We supply prosthetic workshops, which build our components into arm prostheses for their patients. We need a passive prosthetic hand for women who want a natural-looking hand that steadies paper, props a cup and carries light things; it is the reinforced grade in our range.

1. Volume: 1,500 left hands a year, at no more than 110 euros each with tooling spread over three years.
2. Size: an adult woman's hand, to fill our size 7 glove: 180 mm girth over the knuckles, middle finger 91 mm from the web along its back. It must also look like a hand without the glove.
3. Wrist: it meets a flat oval wrist unit, 50 x 38 mm, with a central 1/2-20 UNF thread 16 mm deep, and turns in that unit's friction clamp. Some workshops use M12 x 1.5; they must be able to convert a finished hand.
4. Posing: the wearer sets each digit with the other hand, pressing a fingertip with at most 30 N. Fingers bend 60 degrees at the base and the thumb 40; their other joints bend too. A digit stays within 10 degrees of where it is let go.
5. Carrying: 0.3 kg across the fingers, without drooping.
6. Knocks and falls: 200 N of pull, 5 N m of twist on the palm, and 100 N leant on the knuckles.
7. Life: set to hold a cup and straightened again, twice a day for a year.
8. Mass: at most 210 g without the glove.
9. Touch: soft all over, with nothing hard closer than 2 mm to the surface, except at the wrist face.
10. Environment: sweat, splashes and daily skin contact; skin-contact materials assessed to ISO 10993-1.

---

**What has to be stiff and what has to bend**

Two kinds of load pull this hand in opposite directions. The fingers must yield to a push of 30 N and still carry 0.3 kg. The palm must take 5 N m of twist and 100 N on the knuckles without yielding. So I split the hand: a stiff core from the wrist to just behind the knuckles, and digits that bend beyond it.

For the digits I first consider friction hinges. A hand has fourteen finger and thumb joints, each with a pin and a friction setting, and at 110 euros I can't pay for that assembly. One soft metal wire per digit is hinge and brake at once: it yields where it is pressed and stays there.

The outer body could be solid silicone, but some 210 cm³ at 1.1 g/cm³ is 230 g, over the limit before anything goes inside. Self-skinning polyurethane foam, packed to 0.3 g/cm³, weighs 63 g for the same volume. It closes its own skin and is coloured through, so there is no paint to wear off against the wearer. I mould in the nails, joint swellings, creases and tendons.

**The wire: strong enough to carry, thin enough to last**

The payload sets the lower limit. If all 0.3 kg hangs on the middle finger at its middle joint, it acts 73 mm ahead of the clamp: 2.94 N x 73 mm = 0.21 N m. The 30 N push sets the upper limit, and the little finger's end joint is the worst place, with only 16 mm from the bend to the end of the core.

A solid annealed wire of the right strength is 2.2 mm thick. Bent 70 degrees over about 30 mm, its surface strains by 1.1 x 1.22 / 30 = 4.5 %. That is a short life. I split it into a 1 x 7 strand of soft 304, with a 1.2 mm core wire and six of 1.14 mm. The wires slide, so each bends about its own axis and the same bend strains them by 2.4 %. At a yield of 240 MPa, the sum of d³/6 gives 0.42 N m for the full bend, and first yield comes at 0.24 N m, above the payload's 0.21. At the little finger's end joint, 420 / 16 = 26 N.

The price is spring-back. The strand's second moment is 0.60 mm⁴ against 1.15 for the solid wire, so the steel recovers about twice as far. I choose life over spring-back, because a broken wire can't be replaced.

The strand is 3.5 mm across, in a plasticised PA12 coat of 4.3 mm. The coat keeps foam out of the lay and pads the strand in its clamp. It comes off the reel and is cut, stripped and bent by hand on a jig. This soft temper is made to order.

**The palm plate**

Could the wires run back to the wrist and carry the palm as well? Four of them give way at 4 x 0.42 = 1.7 N m. Leaning 100 N on the core, 57 mm ahead of the plate's origin, asks for 5.7 N m. They can't, so a wrist block runs on through the palm as a plate, rising 10 degrees to follow the hand.

A plain plate 3 mm thick and about 33 mm wide would see 100 N x 50 mm over 49.5 mm³, or 100 MPa, at the end of the boss. That is about all that moist PA6-GF30 bears. So a rib runs under each finger wire and a spine on top. I estimate 17 MPa when leaning and 55 MPa under the twist, where the plate meets the boss. Right on the knuckles, 24 mm further ahead, leaning makes it 25 MPa. The same block in aluminium would weigh twice as much and need its ribs milled. At 1,500 a year a mould is the better use of the money, because one piece then holds boss, plate, ribs, hook holes, wire guides and screw bosses. The thumb leaves the palm lower, so its wire lies on a shelf 23.5 mm below the plate, hung on a skirt with two gussets.

Each wire's end is hooked into a hole, lies in epoxy and is clamped by its coat under a stainless tie. The ties are flat laser cuttings and need no tool. The screw bosses stop 0.1 mm below the top of the coats, so the screws squeeze the coats. Plate and shelf end in blunt pads 4 mm thick, with R3 toward the palm and R0.9 under the wires, so that they cut neither foam nor coat. The finger pad stops 19 to 20 mm behind the knuckles and the thumb's 11.5 mm, clear of where the foam folds.

**Tips, and a glove that pulls**

A bare strand end would work its way out through a fingertip. A nylon cap holds the seven ends together and runs on as a flat paddle that spreads the posing force. One cap serves all four fingers, which saves moulds; the thumb has a wider one. Pulling the glove off drags the foam along the wires, so each finger wire also carries a soft ring for the foam to grip.

**Two wrist threads from one hand**

If the block carried the 1/2-20 thread itself, a metric workshop would need another hand. I mould in a brass insert with an M12 x 1.5 thread and screw a separate stud into it. The stud stands 15 mm out, inside the unit's 16 mm. Its collar sits flush with the wrist face, and a 6 mm hexagon key turns it. A metric stud will fit the same insert, but isn't drawn yet. Leaning on the knuckles gives 100 N x 96 mm = 9.6 N m at the wrist, which is about 104 MPa in the stud's 9.8 mm relief. Tightening adds some 22 MPa, and 303 yields at about 240.

**Building it**

The block is moulded round the insert. The wires are laid in epoxy from above, then the ties are screwed down and the anchors and caps glued on. Epoxy also fills the slots beside the spine and behind the skirt that are too narrow for foam. The skeleton is bolted by its insert to the foam mould's end plate, and a notch in the boss clocks it. Five forks in the palm half hold the wires in place, and their slits are closed afterwards with a drop of foam. Foam grows through three holes in the plate and locks there. The stud goes in last, to 4 N m with thread locker. There are no cables. Only the stud can be serviced; a hand with a worn wire is replaced.

**Check against the brief**

1. Price: not costed; moulds, parts and assembly must be quoted and added up before release. The shared finger cap, the flat ties, the reel strand and the single block serve it.
2. Glove size: girth and finger length are to be gauged on the first mouldings, and the look without the glove judged.
3. Wrist: met for the fit, with a 50 x 38 mm oval behind a rounded edge and a 1/2-20 stud standing 15 mm out. The M12 conversion is a change of stud and is to be tested: the thread locker must hold 5 N m, yet let the key undo the stud without turning the insert in its boss.
4. Posing:
   - Range: met, 70 degrees at the finger bases and 45 at the thumb's, of which the 60 and 40 asked for are forward. The middle joints bend 80, the end joints 40 and the thumb's 45.
   - Push: to be tested. The steel alone takes 26 N at the little finger, and coat, foam and the sleeve of point 7 add to that. The cap presses the tip foam with about 0.4 MPa, close to the foam's own modulus, so I try this first. If either proves too much, the finger cap must grow toward the tip, for a longer lever and less pressure.
   - Holding within 10 degrees: missed on the fingers. They must be pressed 15 to 20 degrees past the wanted pose. A solid wire would recover less but break too soon, so before release I ask the buyer: may the fingers spring back by up to 20 degrees, or is it worth paying for friction hinges in them? The thumb needs about 10, right at the limit, and is to be tested.
5. Carrying: met across the fingers, where each wire takes about 0.05 N m. All on one finger at its middle joint, it makes 0.21 N m against first yield at 0.24, which is close and is to be tested. Hung on one fingertip, 0.3 kg makes 0.34 N m and the finger starts to droop, so the instructions must say to hang loads across the fingers.
6. Knocks: to be tested. The block's estimated 25 and 55 MPa leave room under some 100. On the knuckles, 20 mm ahead of the pad, 100 N makes 2.0 N m against the four wires' 1.7, so the fingers fold there unless coat and foam hold them. I still have to work that out, and bring the pad forward if they don't; likewise the foam's grip on the core under 200 N of pull. A 5 N m twist in the unscrewing direction exceeds the tightening torque and relies on the thread locker.
7. Life: missed until broken wires are held in. The cup pose itself is to be tested: a year is 730 of them, and I estimate 1,100 or more for a finger and over 2,000 for the thumb. Full bends are harsher: the thumb and the fingers' middle joints may last only about 300, or five months at two a day. Broken ends could then work through the foam and prick someone, so before release a tough woven sleeve must enclose each coated wire, fastened to both pad and cap. The model doesn't have it. I still have to work out its room under the palm tie, where a groove is only 0.1 mm wider than the coat, its way through the anchors, its grip on the cap, and how to keep the foam from soaking in and stiffening it. Whether it holds the ends in, and what it adds to the push, must be tested before release.
8. Mass: met by estimate, to be weighed. With foam at free-rise density and no epoxy the hand is about 145 g; packing the foam adds 32 g and epoxy about 6, so about 185 g of the 210 allowed, before the sleeves.
9. Touch: met as drawn, to be checked on the first mouldings. The closest hard parts are the caps, with 2.6 mm of foam beside them, and they sit on wires that are bent by hand.
10. Sweat and skin contact: to be tested. The skin is closed except at the wrist face, and the metals are stainless steel and brass. The foam still has to be assessed to ISO 10993-1.

design.py (build123d, millimetres) builds the pieces and their assembly, and ends with product, the parts list, where each made piece names the folder of its shop programs. Its other words: bodies: what moves as one, the first standing still; joins: how the copies of a body hold; joints: a tree, each at 0 in the pose drawn; order: each copy with the way it comes from, and how far; show: about six seconds of the product at work; stands: false if it is held, hung or bolted down; mounted: what a wall, door or bench holds; along: threaded on before the wire is fixed; flexes: a piece that bends as the hinge; part_of: the larger machine; limbs: a latch, tab or flap that bends as part of its piece; carries: the load of its use; yearly: how many are made in a year; spec: the ratings, loads, sizes and flows of such a product; drives: what moves each axis; tools: tool points with their payload.

FILE: design.py
"""Passive prosthetic hand: adult female, size 7 left, reinforced grade.

Soft self-skinning foam is moulded over a skeleton. Its wrist block runs on through the palm as a
stiff ribbed plate, which carries five coated, annealed strands to just behind the knuckles. The
wearer presses a digit into place and its wire keeps it there.
There is no motor, cable or board. The hand turns in the friction clamp of the wearer's wrist
unit; that unit and the cosmetic glove are sold separately.
"""

import math
from collections import defaultdict
from functools import cache

from build123d import *


# ---- Wrist: its face is x = 0, and fits the oval wrist unit 50 x 38
WRIST_CENTRE = (0, 2.5, 20)
WRIST_ROLL = 10
WRIST_W, WRIST_H, WRIST_EDGE = 50, 38, 2
WRIST_ROWS = [  # from the face, off centre, width, height
    (0, 0, WRIST_W - 2 * WRIST_EDGE, WRIST_H - 2 * WRIST_EDGE),
    (0, 0, WRIST_W, WRIST_H),
    (2, 0, WRIST_W, WRIST_H),
    (6, 0, WRIST_W, WRIST_H),
    (12, 0, 49, 37),
    (19, -1, 51, 37),
]

# ---- Digits: sections from the heel of the hand to the tip, as centre x, y, z, width, height, slope across
ROWS = {
    "thumb": [
        (30.5, -23, 15.5, 14, 26.5, 15),
        (42, -26.5, 15, 20, 30, 15),
        (57, -35, 14.5, 22.5, 26.5, 10),
        (71.5, -46.5, 13, 20, 19.5, -3),  # knuckle
        (81, -49.5, 14.5, 18, 17.5, 0),
        (94.5, -51.5, 12.5, 16, 15, 4),
        (103.5, -52.5, 10.5, 16, 14.5, 6),  # end joint
        (111, -51.5, 9.5, 15.5, 14, 10),
        (118, -50, 7.5, 13, 12, 10),
        (125.5, -49, 5, 10.5, 10.5, 10),
    ],
    "index": [
        (28.5, -9.5, 19, 11.5, 31, 11),
        (45.5, -13, 22, 14, 30, 12),
        (65.5, -18.5, 28.5, 19, 30.5, 18),
        (82, -23, 35.5, 20, 23, 11),
        (94, -26, 39.5, 20.5, 21, 8),  # knuckle
        (104, -28.5, 40.5, 19.5, 21, 6),
        (115, -30, 41, 18, 19.5, 0),
        (128.5, -31, 38, 17.5, 17.5, 0),
        (138.5, -31, 37, 16.5, 15, 0),  # middle joint
        (145.5, -31, 32, 15, 14, 0),
        (153.5, -31, 26, 14, 12.5, 0),
        (160.5, -30.5, 21, 13.5, 12.5, 0),  # end joint
        (164, -30.5, 15, 12.5, 11.5, 0),
        (167, -30.5, 10, 11.5, 10.5, 0),
        (171, -30, 5.5, 10.5, 10, 0),
    ],
    "middle": [
        (28.5, 3, 20, 15.5, 34.5, 0),
        (45, 0, 24, 14, 33, 0),
        (63, -3.5, 32, 14.5, 27.5, 0),
        (78.5, -6.5, 37.5, 16.5, 21.5, 0),
        (93.5, -7, 41, 18, 22, 0),  # knuckle
        (106.5, -8.5, 42, 17.5, 19.5, 0),
        (119, -9.5, 40.5, 16.5, 17, 0),
        (138, -10.5, 38.5, 15.5, 14.5, 0),
        (146, -11, 38.5, 16, 15.5, 0),  # middle joint
        (151, -11, 35, 14.5, 14.5, 0),
        (163.5, -11.5, 26.5, 14.5, 14, 0),
        (171.5, -11, 21, 13, 12, 0),  # end joint
        (175.5, -12, 15, 12, 11.5, 0),
        (179.5, -12, 10, 12, 11, 0),
        (184, -12, 5.5, 12, 11, 0),
    ],
    "ring": [
        (30.5, 13, 19, 16.5, 35.5, -4),
        (44.5, 14, 19.5, 18.5, 37.5, -14),
        (60, 12.5, 26.5, 19, 32, -21),
        (74.5, 12.5, 31.5, 18, 24.5, -19),
        (88, 12, 34.5, 17.5, 23, -19),  # knuckle
        (99.5, 11.5, 35, 17, 18, -10),
        (111, 11, 34.5, 16, 16.5, 0),
        (125, 11, 35, 15, 15, 0),
        (133, 11, 33.5, 16, 16.5, 0),  # middle joint
        (138.5, 10.5, 30.5, 14.5, 14.5, 0),
        (151, 10, 22.5, 14, 13, 0),
        (159.5, 9.5, 18, 13.5, 13, 0),  # end joint
        (163.5, 8.5, 13.5, 12.5, 11.5, 0),
        (167.5, 7.5, 9, 11.5, 11, 0),
        (172, 7, 5.5, 11, 10.5, 0),
    ],
    "little": [
        (29, 21, 18.5, 9.5, 26.5, -6),
        (41.5, 21, 18.5, 13, 30, -15),
        (55, 23, 21.5, 12.5, 26.5, -16),
        (68.5, 25, 24.5, 14.5, 23.5, -23),
        (80.5, 27.5, 26.5, 15.5, 19, -17),  # knuckle
        (90.5, 29.5, 26.5, 16, 18, -15),
        (99, 31, 26.5, 14.5, 15, 0),
        (108, 32, 26, 14, 14, 0),
        (115, 33, 25, 14.5, 14.5, 0),  # middle joint
        (121, 33, 24, 13.5, 13, 0),
        (128.5, 33.5, 21.5, 13, 12.5, 0),
        (135.5, 33.5, 18.5, 12.5, 12.5, 0),  # end joint
        (139.5, 33, 15, 11.5, 11, 0),
        (143.5, 32.5, 12, 10.5, 10.5, 0),
        (148, 32.5, 9.5, 10, 10, 0),
    ],
}
DIGITS = list(ROWS)
FINGERS = DIGITS[1:]
JOINT_ROWS = {"thumb": (3, 6), **dict.fromkeys(FINGERS, (4, 8, 11))}
PALM_ROWS = {"thumb": 3, **dict.fromkeys(FINGERS, 6)}  # so many sections lie in the palm
THUMB_SPLAY = (15, 25, 35)  # of the sections in the ball of the thumb
VALLEYS = (0.95, 0.97, 0.97, 0.95, 0.85, 0.8)  # the palm's height between two digits, section by section
WEBS = {  # on the little finger's side of each digit: back, free edge, palm
    "thumb": ((62.5, -36, 32), (83, -34, 18), (81, -24, 8)),
    "index": ((100.5, -18.5, 49.5), (111.5, -20.5, 37), (106.5, -19.5, 30)),
    "middle": ((98, 1, 46.5), (108, 0.5, 34), (104, 1, 28)),
    "ring": ((90.5, 21, 38), (99, 21, 27), (95.5, 20, 20)),
}
TIP_DOME = ((0.62, 0.95), (0.06, 1.05))  # sections that close a tip: size and advance, in its radii
SMOOTHING = 3

# ---- Skin details
NAILS = {"thumb": (16, 11, 55), "index": (14, 8.5, 10), "middle": (15, 9, 5), "ring": (14, 8.5, 0), "little": (11, 7.5, -5)}  # length, width, roll
NAIL_SINK, NAIL_SIDE_SINK, NAIL_FOLD, NAIL_TO_TIP = 0.8, 0.5, 1.5, 1
JOINT_RISE, JOINT_LENGTH = 0.6, 7.5
CREASE_DEPTH, CREASE_WIDTH = 0.4, 3
RELIEF = [  # path, half width, height
    ([(92, -27, 50), (95, -27, 50.5)], 10, 0.7),  # knuckles
    ([(89, -7, 52), (92, -7, 52)], 10, 1.4),
    ([(85, 11, 47), (88, 11, 47)], 9, 0.8),
    ([(78, 27, 37), (81, 28, 37)], 8, 0.6),
    ([(42, -5, 40.5), (60, -14, 44), (76, -22, 46), (90, -26, 49)], 5, 0.2),  # tendons
    ([(40, 2, 41), (58, -2, 45.5), (74, -5, 48.5), (88, -7, 51)], 5, 0.25),
    ([(42, 8, 41), (58, 10, 44), (72, 11, 45), (84, 12, 45.5)], 5, 0.15),
    ([(85, -17, 49), (98, -18, 50)], 7, -0.6),  # valley between the first two knuckles
    ([(67, -37, 25), (74, -35, 22), (76, -37, 18)], 11, -2.5),  # hollow of the thumb's web
    ([(15, -17, 31), (15.5, -21, 26), (15.5, -23, 20)], 4, 0.4),  # ridge at the wrist
    ([(19, -18, 30), (19, -22, 25), (19, -24, 17)], 4, -0.3),
    ([(77, 29, 17), (79, 22, 17), (82, 10, 21.5), (87, -2, 27), (93, -13, 29)], 4, -0.6),  # lines of the palm
    ([(78, -13, 23.5), (70, 0, 20), (61, 12, 10.5), (54, 20, 6)], 4, -0.6),
    ([(66, -11, 17), (52, -5, 10), (38, -1, 4.5), (27, 0, 1.5)], 4, -0.6),
]

# ---- Foam: soft polyurethane, coloured through. Packed to twice its free-rise 0.15 g/cm3, it forms a closed skin and tough tips
# Its core has a modulus of 0.3 to 0.5 MPa: firm enough to spread a wire's bend, and soft enough to be held by it
FOAM_DENSITY = 0.3

# ---- Stud: 1/2-20 UNF-2A to the wrist unit
STUD_D, STUD_PITCH, STUD_OUT = 12.7, 25.4 / 20, 15
STUD_NECK_D, STUD_NECK = 10.8, 2
COLLAR_D, COLLAR = 14, 1.5
SOCKET_D, SOCKET_PITCH = 12, 1.5  # M12 x 1.5 in the hand, for the inch or the metric stud
STUD_IN, STUD_RELIEF_D, STUD_RELIEF = 17.5, 9.8, 3
STUD_CHAMFER = 1
KEY_AF, KEY_DEPTH, KEY_DRILL_D, KEY_DRILL_DEPTH = 6, 5, 6, 7  # socket for a 6 mm hexagon key
DRILL_POINT = 140

# ---- Threaded insert
INSERT_D, INSERT_L, INSERT_CHAMFER = 17, 18, 0.5
INSERT_GROOVE_D, INSERT_GROOVE_AT, INSERT_GROOVE_W = 15, 7, 3
SEAT_D = 14.2

# ---- Wrist block: a boss round the insert, and a plate that rises through the palm. Sizes are along, across and above the plate
# The rated twist stresses it to some 55 MPa where the plate meets the boss; leaning on the knuckles, to 17
PLATE_AT, PLATE_RISE, PLATE_ROLL = 15, 10, -12  # where its top face crosses the stud's axis
PLATE_T, PLATE_FROM, PLATE_W = 3, 0.5, 30
BOSS_D, BOSS_L, BOSS_TO = 22, 20, 7.5
CLOCK_W, CLOCK_DEPTH = 3, 2  # a notch in the boss, for the key that clocks the skeleton in the foam mould
GROOVES = {  # from each wire's hook to its knuckle
    "thumb": ((37.5, -31.5), (55.5, -48.5)),
    "index": ((6.5, -13), (80.5, -30)),
    "middle": ((10, -5.5), (81, -13.5)),
    "ring": ((10, 5.5), (75, 6)),
    "little": ((10, 13.5), (67, 20.5)),
}
GUIDE_L, GUIDE_T, GUIDE_H, GUIDE_DRAFT, GROOVE_PLAY = 7, 1.7, 2.7, 2, 0.1  # the walls on each side of a finger's wire; the thumb's lies between two bosses
EDGE_OFF = 3.2  # of the plate, from the outer grooves
NOSE_T, NOSE_R, LIP_R, NOSE_CORNER = 4, 3, 0.9, 4  # plate and shelf each end in a blunt pad: its radius toward the palm, under the wires, and seen from above
NOSE_BACK = {"thumb": 11.5, "index": 19, "middle": 20, "ring": 20, "little": 19}  # it ends this far behind a knuckle, clear of where the foam folds
NOSE_RIM, NOSE_SIDE = 1.5, 5  # it stands out ahead of the tie and behind it, and beside the outer grooves
SHELF_DROP, SKIRT_OFF, SKIRT_LEAN, SKIRT_R = 23.5, 6.5, 4, 1.5  # the thumb's shelf hangs on a skirt beside the index's groove
SKIRT_FROM, SKIRT_TO, GUSSET_IN = 22, 40, 2  # from the index's hook; a gusset at each end braces it against the middle finger's rib
GUSSET_LINE = [(-7, -24), (-4, -24), (1, -11), (16, -6)]
RIB_T, RIB_FILLET = 2.5, 0.8  # the block's other inside corners have the same radius, which isn't drawn
RIB_ROOT, RIB_END = (-4, 7), NOSE_T - 0.1  # where the outer ribs run into the boss; the depth at which all four run out into the nose
INNER_RIB_LINE = [(-11, -6), (1, -13.5), (18, -13.5), (30, -12)]  # under the middle and the ring finger's groove
OUTER_RIB_LINE = [(-6, -8), (4, -11), (12, -12), (30, -11.5)]
SPINE_LINE = [(-10, 14), (2, 14), (50, 0)]  # on top of the plate
KEY_HOLE_D, KEY_HOLES = 3.5, [(37.5, -14.5), (29, 10.5), (22, 10.5)]  # the foam grows through them
SCREW_BOSS_D = {"thumb": 5, "index": 6}
PILOT_D, LEAD_IN = 1.75, 0.3
HOOK_BOSS_D, HOOK_PLAY = 6.2, 0.2
HOOK_BOSS_L = {"thumb": 4.5, **dict.fromkeys(FINGERS, 7.5)}
DRAFT, PIN_DRAFT = 1, 0.6

# ---- Wires: 1 x 7 strand of soft-annealed 304, which yields at about 240 MPa, in a coat of plasticised PA12
# It comes on the reel like any coated cable, and is cut, stripped at both ends and bent by hand on the pose jig.
# The seven wires slide in the coat, so that each bends about its own axis; together they give way at 0.42 N m.
# The coat keeps the foam out of the lay, pads the strand in its clamp and spreads each bend, at every joint and both ways.
# A finger that is set by its tip lasts some 700 bends or more over its whole range and back, and over 2,000 to the cupped pose.
# Pressed at its middle joint it lasts some 350 and 1,100, and that joint itself 300 to 550 full bends; the thumb lasts 300 to 450, and over 2,000.
WIRE_D, CORE_D, LAID_D, LAID = 3.5, 1.2, 1.14, 6  # across the strand; its core wire; the wires laid round that, and their number
LAY, COAT_D, TIP_STRIP = 30, 4.3, 6.5  # the length of one turn of the lay; over the coat; bared for the cap
STEEL_DENSITY, COAT_DENSITY = 7.9, 1.03
BEND_R = {"thumb": 20, **dict.fromkeys(FINGERS, 25)}  # of the moulded pose
HOOK_R, HOOK_L = 4.5, {"thumb": 6.4, **dict.fromkeys(FINGERS, 7.5)}  # each cut end stays inside its boss
WIRE_LIFT = {"thumb": (1.5,), "index": (1, 2), "middle": (1, 2), "ring": (1, 1.5), "little": (1, 1)}  # off the digit's centre at the joints beyond its knuckle, toward the nail's side
END_SETBACK = 5  # a wire's last bend lies this far behind the end joint
BED_W, POOL_L = 5.2, 30  # the epoxy that a wire lies in, from its hook to the nose; beside the spine it fills the slots that are too narrow for foam
SKIRT_POOL = 7  # it also fills the slot behind the skirt, to this depth under the plate's top

# ---- Caps: a socket that holds the seven ends together, and a flat paddle that spreads the posing force in the tip
CAP_L, CAP_DEPTH, CAP_WALL, CAP_NOSE, CAP_PLAY = 13, 6, 0.65, 1.3, 0.1
CAP_W = {"thumb": (7, 6.4, 5), **dict.fromkeys(FINGERS, (5.6, 5.3, 4.2))}  # at the mouth, at the socket's floor and at the nose
CAP_TIP_T, CAP_WELL_D, CAP_WELL, CAP_WELL_DRAFT = 3.2, 2.4, 4, 7  # the paddle's thickness at the nose; a well cores it out and takes the spare glue
CAP_AIM = {  # its nose, from the last section: across, clear of the nail, and short of the tip
    "thumb": (0, 0.1, -6.5), "index": (-0.7, -0.8, -4.5), "middle": (-0.6, -1, -4.5), "ring": (-0.2, -0.9, -4.5), "little": (0, -0.9, -4.5),
}

# ---- Anchors: the foam grows round one in each finger, so that pulling the glove off doesn't draw it along the wire
ANCHOR_D, ANCHOR_T = 7.5, 1.5
ANCHOR_AT = 0.6  # of the way from the knuckle to the middle joint

# ---- Forks: in the foam mould each wire is pushed into one, which leaves a slit under the digit, 10 mm behind its end joint
FORK_T, FORK_PRONG, FORK_GRIP, FORK_L, FORK_SETBACK = 1.2, 1, 0.05, 14, 5

# ---- Ties: their bosses stand this far under the top of the coats, so that the screws squeeze those
TIE_NIP = 0.1
TIE_W = {"thumb": 6.4, **dict.fromkeys(FINGERS, 12)}
TIE_T, TIE_END, TIE_CORNER, TIE_HOLE_D = 1.2, 2.3, 3, 2.4
TIE_EDGE = 0.3  # tumbled round
THUMB_TIE_L, THUMB_SCREW_OFF = 15.2, 4.8
SCREW_D, SCREW_L, SCREW_TIP, SCREW_HEAD_D, SCREW_HEAD = 2.2, 6.5, 1.8, 4.2, 1.8  # tapping screw 2.2 x 6.5

# ---- Posing, from the moulded pose: 70 degrees at a finger's knuckle, 45 at the thumb's
# The same wire also bends at the middle joint (80 degrees), at the end joint (40, the thumb 45) and sideways (10 each way);
RANGES = {"thumb": [-5, 40], **dict.fromkeys(FINGERS, [-10, 60])}
BANDS = {"thumb": (-65, -38), "index": (-42, -19.7), "middle": (-19.7, 0.6), "ring": (0.6, 21), "little": (21, 45)}  # each digit's room in y

PAYLOAD, PULL, TWIST, LEAN = 0.3, 200, 5, 100
LOADS_BACK = 24  # they reach the block this far behind the knuckles

WRIST = Plane(WRIST_CENTRE, x_dir=Vector(0, 1, 0).rotate(Axis.X, WRIST_ROLL), z_dir=(1, 0, 0))
PLATE = Plane(Pos(WRIST_CENTRE) * Pos(PLATE_AT) * Rot(PLATE_ROLL, 0, 0) * Rot(0, -PLATE_RISE, 0))
SOCKET = Plane(Rot(0, PLATE_RISE, 0) * Pos(-PLATE_AT) * Plane.YZ.location)  # the wrist face, as it lies in the block


# ---------------------------------------------------------------- the skin


def centre(digit, row):
    return Vector(ROWS[digit][row][:3])


def frame(origin, ahead, roll=0):
    """A plane square to a digit: x across it, y to its back, z toward its tip."""
    across = Vector(0, 0, 1).cross(ahead).rotate(Axis((0, 0, 0), ahead), roll)
    return Plane(origin, x_dir=across, z_dir=ahead)


def heading(digit, row):
    if row < PALM_ROWS[digit]:
        return Vector(1, 0, 0).rotate(Axis.Z, -THUMB_SPLAY[row] if digit == "thumb" else 0)
    steps = [centre(digit, k) - centre(digit, k - 1) for k in (row, row + 1) if k < len(ROWS[digit])]
    return sum((step.normalized() for step in steps), Vector()).normalized()


def oval(plane, width, height, count, slope=0, square=()):
    """A control polygon that smooths to an oval, from the thumb's side over the back. square: corners moved out to meet a neighbour."""
    swell, points = 3 / (2 + math.cos(math.tau / count)), []
    for k in range(count):
        u, v = dict(square).get(k, (-math.cos(math.tau * k / count), math.sin(math.tau * k / count)))
        u, v = swell * u * width / 2, swell * v * height / 2
        points.append(tuple(plane.from_local_coords((u, v + u * math.tan(math.radians(slope)), 0))))
    return points


def mean(points):
    return tuple(math.fsum(values) / len(points) for values in zip(*points))


def digit_rings(digit):
    rings, before = [], DIGITS[DIGITS.index(digit) - 1]
    for row, (*_, width, height, slope) in enumerate(ROWS[digit]):
        square = {}
        if digit != "thumb" and row < PALM_ROWS[before]:
            square |= {1: (-0.9, VALLEYS[row]), 7: (-0.9, -VALLEYS[row])}
        if digit != "little" and row < PALM_ROWS[digit]:
            square |= {3: (0.9, VALLEYS[row]), 5: (0.9, -VALLEYS[row])}
        plane = frame(centre(digit, row), heading(digit, row))
        rings.append(oval(plane, width, height, 8, slope, square))
    return rings + [oval(plane.offset(advance * height / 2), size * width, size * height, 8, slope) for size, advance in TIP_DOME]


def cage():
    """Seven tubes of control rings: wrist and heel, the palm beyond the thumb, and the five digits."""
    rings = {digit: digit_rings(digit) for digit in DIGITS}
    for left, right in zip(DIGITS, FINGERS):
        for row in range(PALM_ROWS[left]):
            a, b = rings[left][row], rings[right][row]
            for web, i, j in zip(WEBS[left], (3, 4, 5), (1, 0, 7)):
                a[i] = b[j] = web if row == PALM_ROWS[left] - 1 else mean([a[i], b[j]])

    def around(digits, row):
        side = [rings[digit][row] for digit in digits]
        return side[0][:2] + [p for ring in side for p in ring[2:4]] + side[-1][4:6] + [p for ring in side[::-1] for p in ring[6:]]

    wrist = [oval(Plane(WRIST.location * Pos(off, 0, z)), width, height, 24) for z, off, width, height in WRIST_ROWS]
    heel = [around(DIGITS, row) for row in range(PALM_ROWS["thumb"])]
    palm = [around(FINGERS, row) for row in range(PALM_ROWS["thumb"] - 1, PALM_ROWS["index"])]
    return [wrist + heel, palm, *(rings[digit][PALM_ROWS[digit] - 1 :] for digit in DIGITS)]


def quads(tubes):
    return [(a[k - 1], b[k - 1], b[k], a[k]) for tube in tubes for a, b in zip(tube, tube[1:]) for k in range(len(a))]


def open_ends(tubes):
    return [tubes[0][0], *(tube[-1] for tube in tubes[2:])]


def smoothed(tubes):
    """One step of Catmull-Clark subdivision: it rounds the tubes and blends them into one another."""

    def between(a, b):
        return [mean({ring[j % len(a)] for ring in (a, b) for j in (k // 2, (k + 1) // 2)}) for k in range(2 * len(a))]

    tubes = [[between(tube[k // 2], tube[(k + 1) // 2]) for k in range(2 * len(tube) - 1)] for tube in tubes]
    near = defaultdict(list)
    for quad in quads(tubes):
        middle = mean(quad)
        for point in quad:
            near[point].append(middle)
    moved = {point: tuple(a + (b - a) * 4 / len(ring) for a, b in zip(point, mean(ring))) for point, ring in near.items()}
    for ring in open_ends(tubes):
        moved |= {ring[k - 1]: mean([ring[k - 2], ring[k - 1], ring[k - 1], ring[k]]) for k in range(len(ring))}
    return [[[moved[point] for point in ring] for ring in tube] for tube in tubes]


def clamp(value):
    return min(max(value, 0), 1)


def bell(distance, reach):
    return clamp(1 - (distance / reach) ** 2) ** 3


def stroke(path, reach, height):
    """A ridge or a groove along a path. Like the two below, it gives the ball that it lies in and the skin's rise there."""
    legs = [(Vector(a), Vector(b) - Vector(a)) for a, b in zip(path, path[1:])]

    def rise(point, normal):
        return height * bell(min((point - a - leg * clamp((point - a).dot(leg) / leg.dot(leg))).length for a, leg in legs), reach)

    return mean(path), reach + max(math.dist(mean(path), p) for p in path), rise


def joint(digit, row):
    """The swelling on the back of a joint, and the crease under it."""
    plane = frame(centre(digit, row), heading(digit, row), NAILS[digit][2])
    height = JOINT_RISE / 2 if row == JOINT_ROWS["index"][-1] else JOINT_RISE

    def rise(point, normal):
        along, up = (point - plane.origin).dot(plane.z_dir), normal.dot(plane.y_dir)
        return height * bell(along, JOINT_LENGTH) * clamp(up) ** 2 - CREASE_DEPTH * bell(along, CREASE_WIDTH) * clamp(-up)

    return tuple(plane.origin), ROWS[digit][row][4], rise


def nail(digit):
    """A nail: sunk behind its cuticle and in a fold along each side, and level with the skin at its free edge."""
    length, width, roll = NAILS[digit]
    plane = frame(centre(digit, -1), centre(digit, -1) - centre(digit, -2), roll).offset(ROWS[digit][-1][4] / 2 - NAIL_TO_TIP - length / 2)

    def rise(point, normal):
        off = point - plane.origin
        across, along = abs(off.dot(plane.x_dir)) * 2 / width, off.dot(plane.z_dir) * 2 / length
        inside = clamp(0.5 + (1 - (across**2.6 + abs(along) ** 2.6) ** (1 / 2.6)) * width / 2 / NAIL_FOLD) * (off.dot(plane.y_dir) > 0)
        return -(inside**2) * (3 - 2 * inside) * (NAIL_SINK * clamp(0.5 - 0.5 * along) + NAIL_SIDE_SINK * across**2)

    return tuple(plane.origin), length, rise


@cache
def skin_rings():
    """The sections of the finished skin, tube by tube."""
    tubes = cage()
    for _ in range(SMOOTHING):
        tubes = smoothed(tubes)
    normals, rises = defaultdict(Vector), defaultdict(float)
    for a, b, c, d in quads(tubes):
        normal = (Vector(c) - Vector(a)).cross(Vector(d) - Vector(b))
        for point in (a, b, c, d):
            normals[point] += normal
    marks = [(normals, stroke(*line)) for line in RELIEF]
    for digit, tube in zip(DIGITS, tubes[2:]):
        points = [point for ring in tube[: -(2**SMOOTHING)] for point in ring]
        marks += [(points, mark) for mark in (nail(digit), *(joint(digit, row) for row in JOINT_ROWS[digit][1:]))]
    for points, (middle, radius, rise) in marks:
        for point in points:
            if math.dist(point, middle) < radius:
                rises[point] += rise(Vector(point), normals[point].normalized())
    moved = {point: tuple(Vector(point) + normals[point].normalized() * rise) for point, rise in rises.items()}
    return [[[moved.get(point, point) for point in ring] for ring in tube] for tube in tubes]


def section(ring):
    """A closed spline through a ring, broken wherever a web may meet it."""
    step, half = 2**SMOOTHING, len(ring) // 2
    breaks = [start + k for start in (0, half) for k in (0, *range(step, half, 2 * step))] + [len(ring)]
    return Wire([Edge.make_spline((ring + ring)[a : b + 1], parameters=list(range(b - a + 1))) for a, b in zip(breaks, breaks[1:])])


@cache
def skin():
    """The hand's outer form: seven lofts, closed at the wrist face and the tips."""
    lofts = [Shell.make_loft([section(ring) for ring in tube]) for tube in skin_rings()]
    ends = [Face(section(ring)) for ring in open_ends(skin_rings())]
    return Solid(Shell([face for loft in lofts for face in loft.faces()] + ends))


# ---------------------------------------------------------------- the skeleton


def nail_side(digit):
    """Across a digit, and toward the side that its nail is on."""
    plane = frame((0, 0, 0), Vector(1, 0, 0), NAILS[digit][2] if digit == "thumb" else 0)
    return plane.x_dir, plane.y_dir


def groove(digit):
    """On the floor of a wire's groove, under its knuckle: x toward the tip, z up."""
    hook, end = (Vector(point) for point in GROOVES[digit])
    return Plane(end - (0, 0, SHELF_DROP if digit == "thumb" else 0), x_dir=end - hook, z_dir=(0, 0, 1))


def hook_at(digit):
    return -math.dist(*GROOVES[digit])


def tie_at(digit):
    """The middle of its tie, along a groove."""
    return -NOSE_BACK[digit] - NOSE_RIM - TIE_W[digit] / 2


def spot(digit, along, across=0):
    """A place beside a groove, seen from above the plate."""
    return tuple(groove(digit).from_local_coords((along, across)))[:2]


def wire_corners(digit):
    """A wire's line: its hook, its knuckle, the digit's other joints, and the floor of its cap."""
    height, nail_way = COAT_D / 2, nail_side(digit)[1]
    root = [(hook_at(digit), 0, height - HOOK_L[digit]), (hook_at(digit), 0, height), (0, 0, height)]
    corners = [PLATE.from_local_coords(groove(digit).from_local_coords(point)) for point in root]
    corners += [centre(digit, row) + nail_way * lift for row, lift in zip(JOINT_ROWS[digit][1:], WIRE_LIFT[digit])]
    corners[-1] -= (corners[-1] - corners[-2]).normalized() * END_SETBACK
    aim = frame(centre(digit, -1), centre(digit, -1) - centre(digit, JOINT_ROWS[digit][-1]), NAILS[digit][2]).from_local_coords(CAP_AIM[digit])
    return [*corners, aim - (aim - corners[-1]).normalized() * (CAP_L - CAP_DEPTH)]


def wire_radii(digit):
    return [HOOK_R] + [BEND_R[digit]] * len(JOINT_ROWS[digit])


def wire_place(digit):
    return Pos(wire_corners(digit)[1])


def cap_place(digit):
    *_, last_joint, end = wire_corners(digit)
    return frame(end, end - last_joint, NAILS[digit][2]).offset(-CAP_DEPTH).location


def anchor_place(finger):
    knuckle, middle_joint = wire_corners(finger)[2:4]
    return frame(knuckle + (middle_joint - knuckle) * ANCHOR_AT, middle_joint - knuckle).location


def wire_path(digit):
    corners = wire_corners(digit)
    with BuildLine() as path:
        FilletPolyline(*(point - corners[1] for point in corners), radius=wire_radii(digit))
    return path.wire()


def round_wire(diameter, path, bore=0, off=(0, 0)):
    with BuildPart() as wire:
        with BuildSketch(Plane(path @ 0, z_dir=path % 0)), Locations(off):
            Circle(diameter / 2)
            if bore:
                Circle(bore / 2, mode=Mode.SUBTRACT)
        sweep(path=path)
    return wire.part


def coat_path(digit):
    """The coat is stripped behind the tie and in the cap, where glue must grip the steel."""
    path = wire_path(digit)
    start = PLATE.from_local_coords(groove(digit).from_local_coords((tie_at(digit) - TIE_W[digit] / 2, 0, COAT_D / 2)))
    return path.trim(path.param_at_point(start - wire_corners(digit)[1]), 1 - TIP_STRIP / path.length)


@cache
def make_wire(digit):
    """Six wires laid round a seventh, in their coat. The hook drops into a hole in the block, which sets the strand along its groove and keeps it from turning."""
    path = wire_path(digit)
    laid = [round_wire(LAID_D, path, off=place) for place in PolarLocations((CORE_D + WIRE_D) / 4, LAID).locations]  # drawn without their lay
    return Part([wire.solid() for wire in (round_wire(COAT_D, coat_path(digit), bore=WIRE_D), round_wire(CORE_D, path), *laid)])


def wire_grams(digit):
    steel, coat = (CORE_D**2 + LAID * LAID_D**2) * wire_path(digit).length, (COAT_D**2 - WIRE_D**2) * coat_path(digit).length
    return round(math.pi / 4 * (steel * STEEL_DENSITY + coat * COAT_DENSITY) / 1000, 1)


def wire_outline(digit):
    """A strand as thick as its coat from end to end: epoxy and cap cover what is stripped."""
    return wire_place(digit) * round_wire(COAT_D, wire_path(digit))


def make_thumb_wire():
    return make_wire("thumb")


def make_index_wire():
    return make_wire("index")


def make_middle_wire():
    return make_wire("middle")


def make_ring_wire():
    return make_wire("ring")


def make_little_wire():
    return make_wire("little")


@cache
def make_cap(digit, bored=True):
    """Keeps the wire's end from working through the fingertip. It is glued on with its flat toward the nail."""
    socket = WIRE_D + CAP_PLAY + 2 * CAP_WALL
    mouth = socket + 2 * CAP_DEPTH * math.tan(math.radians(PIN_DRAFT))
    with BuildPart() as cap:
        for z, width, thickness in zip((0, CAP_DEPTH, CAP_L), CAP_W[digit], (mouth, socket, CAP_TIP_T)):
            with BuildSketch(Plane.XY.offset(z)):
                SlotOverall(width, thickness)
        loft(ruled=True)
        fillet(cap.edges().group_by(Axis.Z)[-1], CAP_NOSE)
        if bored:
            for diameter, depth, draft in ((WIRE_D + CAP_PLAY, -CAP_DEPTH, -PIN_DRAFT), (CAP_WELL_D, CAP_WELL, CAP_WELL_DRAFT)):
                with BuildSketch(Plane.XY.offset(CAP_DEPTH)):
                    Circle(diameter / 2)
                extrude(amount=depth, taper=draft, mode=Mode.SUBTRACT)
    return cap.part


def make_thumb_cap():
    return make_cap("thumb")


def make_finger_cap():
    return make_cap("index")


@cache
def make_foam_anchor(bored=True):
    with BuildPart() as anchor:
        Cylinder(ANCHOR_D / 2, ANCHOR_T)
        if bored:
            Hole(COAT_D / 2)
    return anchor.part


def fork(digit):
    """A blade that stands in the palm half of the foam mould, and holds a wire by a slot in its end."""
    *_, before, last_joint, _ = wire_corners(digit)
    ahead = (last_joint - before).normalized()
    seat = last_joint - ahead * FORK_SETBACK
    top = Plane(seat + (0, 0, COAT_D / 2), x_dir=(ahead.X, ahead.Y, 0), z_dir=(0, 0, 1))
    with BuildPart() as blade:
        with BuildSketch(top):
            RectangleRounded(FORK_T, COAT_D + 2 * FORK_PRONG, FORK_T / 3)
        extrude(amount=-FORK_L, taper=-DRAFT)
        with Locations(frame(seat, ahead)):
            Box(COAT_D - FORK_GRIP, FORK_L, FORK_L, align=(Align.CENTER, Align.MIN, Align.CENTER), mode=Mode.SUBTRACT)
    return blade.part


def tie_row(along, past=0):
    """Across the four fingers' grooves, this far ahead of the tie's middle, and so far past the outer two."""
    return [spot(finger, tie_at(finger) + along, side * past) for finger, side in zip(FINGERS, (-1, 0, 0, 1))]


def tie_outline(width, past, corner):
    """A band that follows the row of knuckles."""
    with BuildSketch() as band:
        Polygon(*tie_row(width / 2, past), *tie_row(-width / 2, past)[::-1], align=None)
        fillet(band.vertices(), corner)
    return band.sketch


def screw_spots(digit):
    """One between each two fingers, and one on each side of the thumb."""
    if digit == "thumb":
        return [spot(digit, tie_at(digit), side * THUMB_SCREW_OFF) for side in (-1, 1)]
    return [mean(pair) for pair in zip(tie_row(0), tie_row(0)[1:])]


def tie_level(digit):
    return groove(digit).origin.Z + COAT_D


def palm_tie_place():
    return PLATE.location * Pos(0, 0, tie_level("index"))


def thumb_tie_place():
    return PLATE.location * groove("thumb").location * Pos(tie_at("thumb"), 0, COAT_D)


def screw_places():
    return [PLATE.location * Pos(x, y, tie_level(digit) + TIE_T) for digit in ("index", "thumb") for x, y in screw_spots(digit)]


def round_rim(tie):
    fillet([edge for face in tie.faces().filter_by(Axis.Z) for edge in face.outer_wire().edges()], TIE_EDGE)


@cache
def make_palm_tie(finished=True):
    """A strip that follows the row of knuckles, and clamps the four finger wires by their coats."""
    with BuildPart() as tie:
        with BuildSketch():
            add(tie_outline(TIE_W["index"], TIE_END, TIE_CORNER))
            if finished:
                with Locations(*screw_spots("index")):
                    Circle(TIE_HOLE_D / 2, mode=Mode.SUBTRACT)
        extrude(amount=TIE_T)
        if finished:
            round_rim(tie)
    return tie.part


@cache
def make_thumb_tie(finished=True):
    with BuildPart() as tie:
        with BuildSketch():
            SlotOverall(THUMB_TIE_L, TIE_W["thumb"], rotation=90)
            if finished:
                with GridLocations(0, 2 * THUMB_SCREW_OFF, 1, 2):
                    Circle(TIE_HOLE_D / 2, mode=Mode.SUBTRACT)
        extrude(amount=TIE_T)
        if finished:
            round_rim(tie)
    return tie.part


@cache
def make_tie_screw():
    with BuildPart() as screw:
        with BuildSketch(Plane.XZ):
            Polygon(
                (0, -SCREW_L), (SCREW_D / 10, -SCREW_L), (SCREW_D / 2, SCREW_TIP - SCREW_L), (SCREW_D / 2, 0),
                (SCREW_HEAD_D / 2, 0), (SCREW_HEAD_D / 2, SCREW_HEAD), (0, SCREW_HEAD),
                align=None,
            )
        revolve(axis=Axis.Z)
        fillet(screw.edges().filter_by(GeomType.CIRCLE).sort_by(Axis.Z)[-1], SCREW_HEAD / 2)
    return screw.part


# ---------------------------------------------------------------- the wrist


@cache
def make_threaded_insert():
    """Knurled against turning, and grooved against pulling out. The knurl is drawn plain"""
    with BuildPart() as insert:
        Cylinder(INSERT_D / 2, INSERT_L, align=(Align.CENTER, Align.CENTER, Align.MIN))
        chamfer(insert.edges().sort_by(Axis.Z)[-1], INSERT_CHAMFER)
        with BuildSketch(Plane.XY.offset(INSERT_GROOVE_AT)):
            Circle(INSERT_D / 2)
            Circle(INSERT_GROOVE_D / 2, mode=Mode.SUBTRACT)
        extrude(amount=INSERT_GROOVE_W, mode=Mode.SUBTRACT)
        with Locations(Plane.XY.reverse()):
            CounterBoreHole(SOCKET_D / 2, SEAT_D / 2, COLLAR)
    return insert.part


def insert_room():
    with BuildPart() as room:
        add(make_threaded_insert())
        Cylinder(SEAT_D / 2, INSERT_L, align=(Align.CENTER, Align.CENTER, Align.MIN))
    return room.part


def clock_key():
    with BuildPart() as key:
        with BuildSketch(SOCKET):
            with Locations((0, BOSS_D / 2)):
                Rectangle(CLOCK_W, BOSS_D - SEAT_D)
        extrude(amount=CLOCK_DEPTH)
    return key.part


def under_step(depth, reach=150):
    """All that lies deeper than this under the stepped face that plate, skirt and shelf share."""
    lean = math.tan(math.radians(SKIRT_LEAN))
    edge = depth - SKIRT_OFF - depth * lean
    foot = edge - SHELF_DROP * lean
    with BuildPart() as under:
        with BuildSketch(groove("index") * Plane.YZ.location):
            with BuildLine():
                step = [(reach, -depth), (edge, -depth), (foot, -SHELF_DROP - depth), (-reach, -SHELF_DROP - depth)]
                FilletPolyline(*step, radius=[SKIRT_R, PLATE_T] if depth else [PLATE_T, SKIRT_R])
                Polyline(step[-1], (-reach, -reach), (reach, -reach), step[0])
            make_face()
        extrude(amount=reach, both=True)
    return under.part


def plate():
    """The plate under the finger wires, with the skirt and the thumb's shelf."""
    skirt = [[spot("index", hook_at("index") + along, -off) for off in (EDGE_OFF, SKIRT_OFF + PLATE_T)] for along in (SKIRT_FROM, SKIRT_TO)]
    shelf = [(tie_at("thumb") + along, side * (THUMB_TIE_L / 2 - NOSE_RIM)) for along, side in ((-NOSE_RIM, -1), (0, -1), (0, 1))]
    with BuildPart() as shell:
        with BuildSketch():
            Polygon(
                (PLATE_FROM, PLATE_W / 2), (PLATE_FROM, -PLATE_W / 2), spot("index", hook_at("index") - EDGE_OFF, -EDGE_OFF), *skirt[0],
                *(spot("thumb", *point) for point in shelf), *skirt[1][::-1],
                *tie_row(NOSE_R, EDGE_OFF),
                spot("little", hook_at("little") - EDGE_OFF, EDGE_OFF),
                align=None,
            )
        extrude(amount=-SHELF_DROP - PLATE_T - 1, taper=PIN_DRAFT)
        add(under_step(0), mode=Mode.INTERSECT)
        add(under_step(PLATE_T), mode=Mode.SUBTRACT)
    return shell.part


def side_plane(digit):
    """Upright through a groove."""
    return Plane(groove(digit).location * Plane.XZ.location)


def nose_outline(digit, grown=0):
    """Of the pad under the palm tie, or under the thumb's."""
    width = TIE_W[digit] + 2 * (NOSE_RIM + grown)
    with BuildSketch() as outline:
        if digit == "thumb":
            with Locations(Pos(0, 0, SHELF_DROP) * groove(digit).location * Pos(tie_at(digit))):
                RectangleRounded(width, THUMB_TIE_L + NOSE_RIM + 2 * grown, NOSE_CORNER)
        else:
            add(tie_outline(width, NOSE_SIDE + grown, NOSE_CORNER))
    return Pos(0, 0, groove(digit).origin.Z) * outline.sketch


def nose(digit):
    """The pad under a tie. It is rounded all over, so that it cuts neither the foam nor a wire's coat."""
    with BuildPart() as pad:
        extrude(nose_outline(digit), amount=NOSE_T, dir=(0, 0, -1))
        fillet(pad.edges().group_by(Axis.Z)[0], NOSE_R)
        fillet(pad.edges().group_by(Axis.Z)[-1], LIP_R)
    return pad.part


def ribs(line, strips, amount, side=Plane.XZ):
    """Drafted ribs that stand on the plate, or hang under it, as far as a line seen from that side. strips: from and to."""
    with BuildPart() as web:
        for start, end in strips:
            with BuildSketch(Plane.XY.offset(-PLATE_T / 2)):
                SlotArc(Edge.make_line(start, end), RIB_T)
            extrude(amount=amount, taper=PIN_DRAFT)
        with BuildSketch(side):
            Polygon((line[0][0], -PLATE_T / 2), *line, (line[-1][0], -PLATE_T / 2), align=None)
        extrude(amount=3 * PLATE_W, both=True, mode=Mode.INTERSECT)
    return web.part


def hook_room(digit):
    """A hole for a wire's hook, opened toward the groove for its bend."""
    bore, hook, height = WIRE_D + HOOK_PLAY, hook_at(digit), COAT_D / 2
    with BuildPart() as room:
        with BuildSketch(groove(digit).offset(height - HOOK_L[digit] - 0.5)):
            with Locations((hook, 0)):
                Circle(bore / 2)
        extrude(amount=HOOK_L[digit] + 0.5 - height, taper=-PIN_DRAFT)
        with BuildSketch(groove(digit).offset(height - HOOK_R)):
            SlotArc(Edge.make_line((hook, 0), (hook + HOOK_R - height, 0)), bore + LEAD_IN)
        extrude(amount=HOOK_R + height)
    return room.part


def guides(finger):
    """The two walls of a wire's groove, under the tie."""
    with BuildPart() as walls:
        with BuildSketch(groove(finger).offset(-0.5)):
            with Locations((tie_at(finger), 0)), GridLocations(0, COAT_D + GROOVE_PLAY + GUIDE_T, 1, 2):
                SlotOverall(GUIDE_L, GUIDE_T)
        extrude(amount=0.5 + GUIDE_H, taper=GUIDE_DRAFT)
    return walls.part


def bed(digit):
    """The epoxy round a wire, from behind its hook to the end of the nose."""
    start, end = hook_at(digit) - HOOK_BOSS_D / 2, -NOSE_BACK[digit] - LIP_R / 3
    with BuildPart() as epoxy:
        with BuildSketch(Plane(groove(digit).location * Pos(start, 0, COAT_D / 2) * Plane.YZ.location)):
            Circle(BED_W / 2)
            Rectangle(BED_W, (COAT_D + PLATE_T) / 2, align=(Align.CENTER, Align.MAX))
        extrude(amount=end - start)
    return epoxy.part


def pool():
    """The epoxy between the middle and the ring finger's wire, from the boss on."""
    middle, ring = ([spot(finger, hook_at(finger) + along) for along in (-HOOK_BOSS_D / 2 - 1, POOL_L)] for finger in ("middle", "ring"))
    with BuildPart() as epoxy:
        with BuildSketch(Plane.XY.offset(-PLATE_T / 3)):
            Polygon(*middle, *ring[::-1], align=None)
        extrude(amount=PLATE_T / 3 + COAT_D)
    return epoxy.part


def skirt_pool():
    """The epoxy between the skirt and the index's rib, from gusset to gusset."""
    with BuildPart() as epoxy:
        with BuildSketch(groove("index").offset(-PLATE_T / 2)):
            with Locations((hook_at("index") + SKIRT_FROM + GUSSET_IN, 0)):
                Rectangle(SKIRT_TO - SKIRT_FROM - 2 * GUSSET_IN, SKIRT_OFF - PLATE_T / 2, align=(Align.MIN, Align.MAX))
        extrude(amount=PLATE_T / 2 - SKIRT_POOL)
    return epoxy.part


def gussets():
    places = [hook_at("index") + along for along in (SKIRT_FROM + GUSSET_IN, SKIRT_TO - GUSSET_IN)]
    starts = [Vector(spot("index", along, -SKIRT_OFF)) for along in places]
    strips = [(start, side_plane("middle").intersect(Axis(start, groove("index").y_dir))) for start in starts]
    return ribs(GUSSET_LINE, strips, -SHELF_DROP, groove("index") * Plane.YZ.location) & under_step(PLATE_T - 1)


def rib(finger):
    """Under a groove, from the boss until it runs out into the nose."""
    hook, end = GROOVES[finger][0], spot(finger, tie_at(finger))
    if finger in ("middle", "ring"):
        line, points = INNER_RIB_LINE, [spot(finger, hook_at(finger) + INNER_RIB_LINE[0][0] - hook[0]), end]
    else:
        line, points = OUTER_RIB_LINE, [(RIB_ROOT[0], math.copysign(RIB_ROOT[1], hook[1])), hook, end]
    return ribs([*line, (end[0] - RIB_T / 2, -RIB_END), (end[0] + RIB_T, -RIB_END)], list(zip(points, points[1:])), -BOSS_D)


def ribbed_plate():
    """A rib under each finger's groove and a spine on top, rounded along their roots."""
    spine = ((SPINE_LINE[0][0], 0), mean([spot(finger, SPINE_LINE[-1][0] - GROOVES[finger][1][0]) for finger in ("middle", "ring")]))
    with BuildPart() as ribbed:
        add(plate())
        add([rib(finger) for finger in FINGERS])
        add(ribs(SPINE_LINE, [spine], BOSS_D))
        level = ribbed.edges().filter_by(Plane.XY).filter_by_position(Axis.Z, -PLATE_T - 0.1, 0.1)
        fillet([edge for edge in level if edge.length > PLATE_W / 2 and edge.is_interior], RIB_FILLET)
    return ribbed.part


@cache
def make_wrist_block(potted=False):
    """Stiff from the stud to every tie. potted: its outline once its holes are filled."""
    with BuildPart() as block:
        add(ribbed_plate())
        with BuildSketch(SOCKET):
            Circle(BOSS_D / 2)
        extrude(amount=BOSS_L)
        add(boss_end())
        add(gussets())
        add([nose("index"), nose("thumb")])
        add([guides(finger) for finger in FINGERS])
        for digit in DIGITS:
            with BuildSketch(groove(digit).offset(-PLATE_T / 2)):
                with Locations((hook_at(digit), 0)):
                    Circle(HOOK_BOSS_D / 2)
            extrude(amount=PLATE_T / 2 - HOOK_BOSS_L[digit], taper=DRAFT)
        for digit in ("index", "thumb"):
            with BuildSketch(Plane.XY.offset(groove(digit).origin.Z)):
                with Locations(*screw_spots(digit)):
                    Circle(SCREW_BOSS_D[digit] / 2)
            extrude(amount=COAT_D - TIE_NIP, taper=DRAFT)
        with BuildSketch():
            with Locations(*KEY_HOLES):
                Circle(KEY_HOLE_D / 2)
        extrude(amount=-PLATE_T, mode=Mode.SUBTRACT)
        if not potted:
            add(SOCKET * insert_room(), mode=Mode.SUBTRACT)
            add(clock_key(), mode=Mode.SUBTRACT)
            add([hook_room(digit) for digit in DIGITS], mode=Mode.SUBTRACT)
            for digit in ("index", "thumb"):
                with Locations(*[(x, y, tie_level(digit) - TIE_NIP) for x, y in screw_spots(digit)]):
                    CounterSinkHole(PILOT_D / 2, PILOT_D / 2 + LEAD_IN, SCREW_L, 90)
    return block.part


def boss_end():
    """Above the plate the boss ends square to it, with draft."""
    with BuildPart() as end:
        with BuildSketch():
            Rectangle(2 * BOSS_TO, 2 * BOSS_D)
        extrude(amount=BOSS_D, taper=DRAFT)
        with BuildSketch(SOCKET.offset(BOSS_L)):
            Circle(BOSS_D / 2)
        extrude(amount=BOSS_TO, mode=Mode.INTERSECT)
    return end.part


def make_wrist_stud():
    """Its collar seats in the insert, flush with the wrist face."""
    point = KEY_DRILL_D / 2 / math.tan(math.radians(DRILL_POINT / 2))
    with BuildPart() as stud:
        with BuildSketch(Plane.XZ):
            Polygon(
                (0, KEY_DRILL_DEPTH + point - STUD_OUT), (KEY_DRILL_D / 2, KEY_DRILL_DEPTH - STUD_OUT), (KEY_DRILL_D / 2, -STUD_OUT),
                (STUD_D / 2 - STUD_CHAMFER, -STUD_OUT), (STUD_D / 2, STUD_CHAMFER - STUD_OUT), (STUD_D / 2, -STUD_NECK),
                (STUD_NECK_D / 2, -STUD_NECK), (STUD_NECK_D / 2, 0), (COLLAR_D / 2, 0), (COLLAR_D / 2, COLLAR),
                (STUD_RELIEF_D / 2, COLLAR), (STUD_RELIEF_D / 2, COLLAR + STUD_RELIEF), (SOCKET_D / 2, COLLAR + STUD_RELIEF),
                (SOCKET_D / 2, STUD_IN - STUD_CHAMFER), (SOCKET_D / 2 - STUD_CHAMFER, STUD_IN), (0, STUD_IN),
                align=None,
            )
        revolve(axis=Axis.Z)
        with BuildSketch(Plane.XY.offset(-STUD_OUT)):
            RegularPolygon(KEY_AF / 2, 6, major_radius=False)
        extrude(amount=KEY_DEPTH, mode=Mode.SUBTRACT)
    return stud.part


# ---------------------------------------------------------------- the hand


@cache
def skeleton():
    """All that stands in the foam mould, screwed together and glued, with epoxy round its wires and under its ties."""
    with BuildPart() as whole:
        add([PLATE * make_wrist_block(potted=True), PLATE * pool(), PLATE * skirt_pool()])
        for digit, tie in (("index", palm_tie_place() * make_palm_tie(finished=False)), ("thumb", thumb_tie_place() * make_thumb_tie(finished=False))):
            extrude(tie.faces().sort_by(Axis(PLATE.location))[-1], amount=-TIE_T - COAT_D - PLATE_T / 2)
        add([place * make_tie_screw() for place in screw_places()])
        for digit in DIGITS:
            add([PLATE * bed(digit), wire_outline(digit), cap_place(digit) * make_cap(digit, bored=False)])
        add([anchor_place(finger) * make_foam_anchor(bored=False) for finger in FINGERS])
    return whole.part


def make_hand_body():
    """The forks' slits are closed afterwards with a drop of the same foam, which isn't drawn"""
    with BuildPart() as body:
        add(skin())
        add(skeleton() + [fork(digit) for digit in DIGITS], mode=Mode.SUBTRACT)
    return body.part

if __name__ == "__main__":
    assembly = Compound(children=[
        make_hand_body(),  # Hand body-1
        PLATE * make_wrist_block(),  # Wrist block-1
        WRIST * make_threaded_insert(),  # Threaded insert-1
        WRIST * make_wrist_stud(),  # Wrist stud-1
        wire_place("thumb") * make_thumb_wire(),  # Thumb wire-1
        wire_place("index") * make_index_wire(),  # Index wire-1
        wire_place("middle") * make_middle_wire(),  # Middle wire-1
        wire_place("ring") * make_ring_wire(),  # Ring wire-1
        wire_place("little") * make_little_wire(),  # Little wire-1
        palm_tie_place() * make_palm_tie(),  # Palm tie-1
        thumb_tie_place() * make_thumb_tie(),  # Thumb tie-1
        *[place * make_tie_screw() for place in screw_places()],  # Tie screw
        cap_place("thumb") * make_thumb_cap(),  # Thumb cap-1
        *[cap_place(finger) * make_finger_cap() for finger in FINGERS],  # Finger cap
        *[anchor_place(finger) * make_foam_anchor() for finger in FINGERS],  # Foam anchor
    ])

HAND, BLOCK, INSERT, STUD = "Hand body-1", "Wrist block-1", "Threaded insert-1", "Wrist stud-1"
TIES = ["Palm tie-1", "Thumb tie-1"]
SCREWS = [f"Tie screw-{k}" for k, _ in enumerate(screw_places(), 1)]
WIRE = {digit: f"{digit.capitalize()} wire-1" for digit in DIGITS}
CAP = {"thumb": "Thumb cap-1", **{finger: f"Finger cap-{k}" for k, finger in enumerate(FINGERS, 1)}}
ANCHOR = {finger: f"Foam anchor-{k}" for k, finger in enumerate(FINGERS, 1)}
KNUCKLE = {digit: wire_corners(digit)[2] for digit in DIGITS}
KNUCKLE_ROW = [PLATE.from_local_coords(spot(finger, -LOADS_BACK)) for finger in FINGERS]


def knuckle(digit):
    """A digit bends away from its nail."""
    return {"at": KNUCKLE[digit], "axis": nail_side(digit)[0], "range": RANGES[digit]}


def room(digit):
    far, top = (135, 27) if digit == "thumb" else (195, 60)
    return [[KNUCKLE[digit].X, BANDS[digit][0], -5], [far, BANDS[digit][1], top]]


def pose(*angles):
    """Foam and wire of a digit bend as one."""
    return {name: angle for digit, angle in zip(DIGITS, angles) for name in (digit, f"{digit} wire")}


product = {
    "name": "Passive prosthetic hand, female, size 7 left",
    "yearly": 1500,
    "pieces": {
        "Hand body": {"folder": "hand_body", "material": "foam", "finish": "#dba98c plastic"},
        "Wrist block": {"folder": "wrist_block", "material": "PA6-GF30", "finish": "#e4dcc8 plastic"},
        "Threaded insert": {"folder": "threaded_insert", "material": "brass C360", "finish": "brass",
                            "threads": [{"male": False, "d": SOCKET_D, "pitch": SOCKET_PITCH, "from": [0, 0, COLLAR], "to": [0, 0, INSERT_L]}]},
        "Wrist stud": {"folder": "wrist_stud", "material": "stainless steel 303", "finish": "stainless steel",
                       "threads": [{"male": True, "d": SOCKET_D, "pitch": SOCKET_PITCH, "from": [0, 0, COLLAR + STUD_RELIEF], "to": [0, 0, STUD_IN]},
                                   {"male": True, "d": STUD_D, "pitch": STUD_PITCH, "from": [0, 0, -STUD_NECK], "to": [0, 0, -STUD_OUT]}]},
        **{f"{digit.capitalize()} wire": {"bought": f"nylon-coated annealed strand 1x7, {WIRE_D}/{COAT_D} mm, lay {LAY} mm, {wire_path(digit).length:.0f} mm off the reel",
                                          "material": "stainless steel 304", "finish": "stainless steel", "grams": wire_grams(digit)} for digit in DIGITS},
        "Palm tie": {"folder": "palm_tie", "material": "stainless steel 304", "finish": "stainless steel"},
        "Thumb tie": {"folder": "thumb_tie", "material": "stainless steel 304", "finish": "stainless steel"},
        "Tie screw": {"bought": f"TAPPING {SCREW_D}x{SCREW_L}", "finish": "stainless steel"},
        "Thumb cap": {"folder": "thumb_cap", "material": "PA6", "finish": "white plastic"},
        "Finger cap": {"folder": "finger_cap", "material": "PA6", "finish": "white plastic"},
        "Foam anchor": {"folder": "foam_anchor", "material": "TPE", "finish": "#e8cdb4 plastic"},
    },
    "bodies": {  # each wire runs on into its digit, and moves with the cap and the anchor there
        "palm": [HAND, BLOCK, INSERT, STUD, *TIES, *SCREWS, *WIRE.values()],
        "thumb core": [CAP["thumb"]],
        **{f"{finger} core": [CAP[finger], ANCHOR[finger]] for finger in FINGERS},
    },
    "joins": [
        [BLOCK, INSERT, "overmould"],
        [STUD, INSERT, "glue"],  # screwed in to 4 N m, with thread locker
        *[[wire, BLOCK, "glue"] for wire in WIRE.values()],  # bedded in epoxy from hook to tie; only the epoxy's room is drawn
        *[[CAP[digit], WIRE[digit], "glue"] for digit in DIGITS],
        *[[ANCHOR[finger], WIRE[finger], "glue"] for finger in FINGERS],
        *[[HAND, copy, "overmould"] for copy in (BLOCK, *TIES, *WIRE.values())],  # the foam bonds to caps and anchors as well
    ],
    # A wire yields over some 30 mm at its knuckle, and so holds its own pose; a finger is pressed 15 to 20 degrees past that, the thumb 10.
    "joints": [{"name": f"{digit} wire", "type": "hinge", "on": "palm", "moves": f"{digit} core", "flexes": WIRE[digit], **knuckle(digit)} for digit in DIGITS],
    "limbs": [{"name": digit, "of": HAND, "box": room(digit), "with": [WIRE[digit]], **knuckle(digit)} for digit in DIGITS],
    "drives": [],  # passive: no motor, cable or board
    "order": [
        {"put": [INSERT]},
        {"put": [BLOCK], "from": [1, 0, 0], "travel": 30},
        *[{"put": [copy], "from": PLATE.z_dir, "travel": 40} for copy in (*WIRE.values(), *TIES, *SCREWS)],
        *[{"put": [ANCHOR[finger]], "along": WIRE[finger]} for finger in FINGERS],
        *[{"put": [CAP[digit]], "from": Plane(cap_place(digit)).z_dir, "travel": CAP_L} for digit in DIGITS],
        {"put": [HAND], "from": [1, 0, 0], "travel": 200},
        {"put": [STUD], "from": [-1, 0, 0], "travel": 20},
    ],
    "show": [
        {"move": pose(18, 35, 36, 38, 40), "seconds": 2},
        {"move": pose(18, 0, 36, 38, 40), "seconds": 1.5},
        {"move": pose(10, 20, 10, 6, 3), "seconds": 1.5},
        {"move": pose(0, 0, 0, 0, 0), "seconds": 1},
    ],
    "tools": [{"on": HAND, "at": centre("middle", JOINT_ROWS["middle"][1]), "payload_kg": PAYLOAD}],
    "carries": [{"on": [HAND], "newtons": round(PAYLOAD * 9.81, 1)}],
    "spec": {
        "grams": 145,
        "size": [205, 100, 53],
        "mates": [[STUD, "1/2-20"]],
        "loads": [
            {"on": HAND, "newtons": PULL, "way": [1, 0, 0], "at": centre("middle", 2)},
            # The foam hands these on to the block's far end, so that they cross the whole palm
            {"on": BLOCK, "newtons": PULL, "way": [1, 0, 0], "at": KNUCKLE_ROW[1]},
            {"on": BLOCK, "newtons": LEAN, "way": -PLATE.z_dir, "at": KNUCKLE_ROW[1]},
            # The twist, as a pair of forces behind the outer knuckles
            *[{"on": BLOCK, "newtons": round(TWIST * 1000 / (KNUCKLE_ROW[-1] - KNUCKLE_ROW[0]).Y), "way": PLATE.z_dir * side, "at": KNUCKLE_ROW[end]} for end, side in ((0, 1), (-1, -1))],
        ],
    },
    "stands": False,
    "mounted": [STUD],
    "part_of": "arm prosthesis",
}
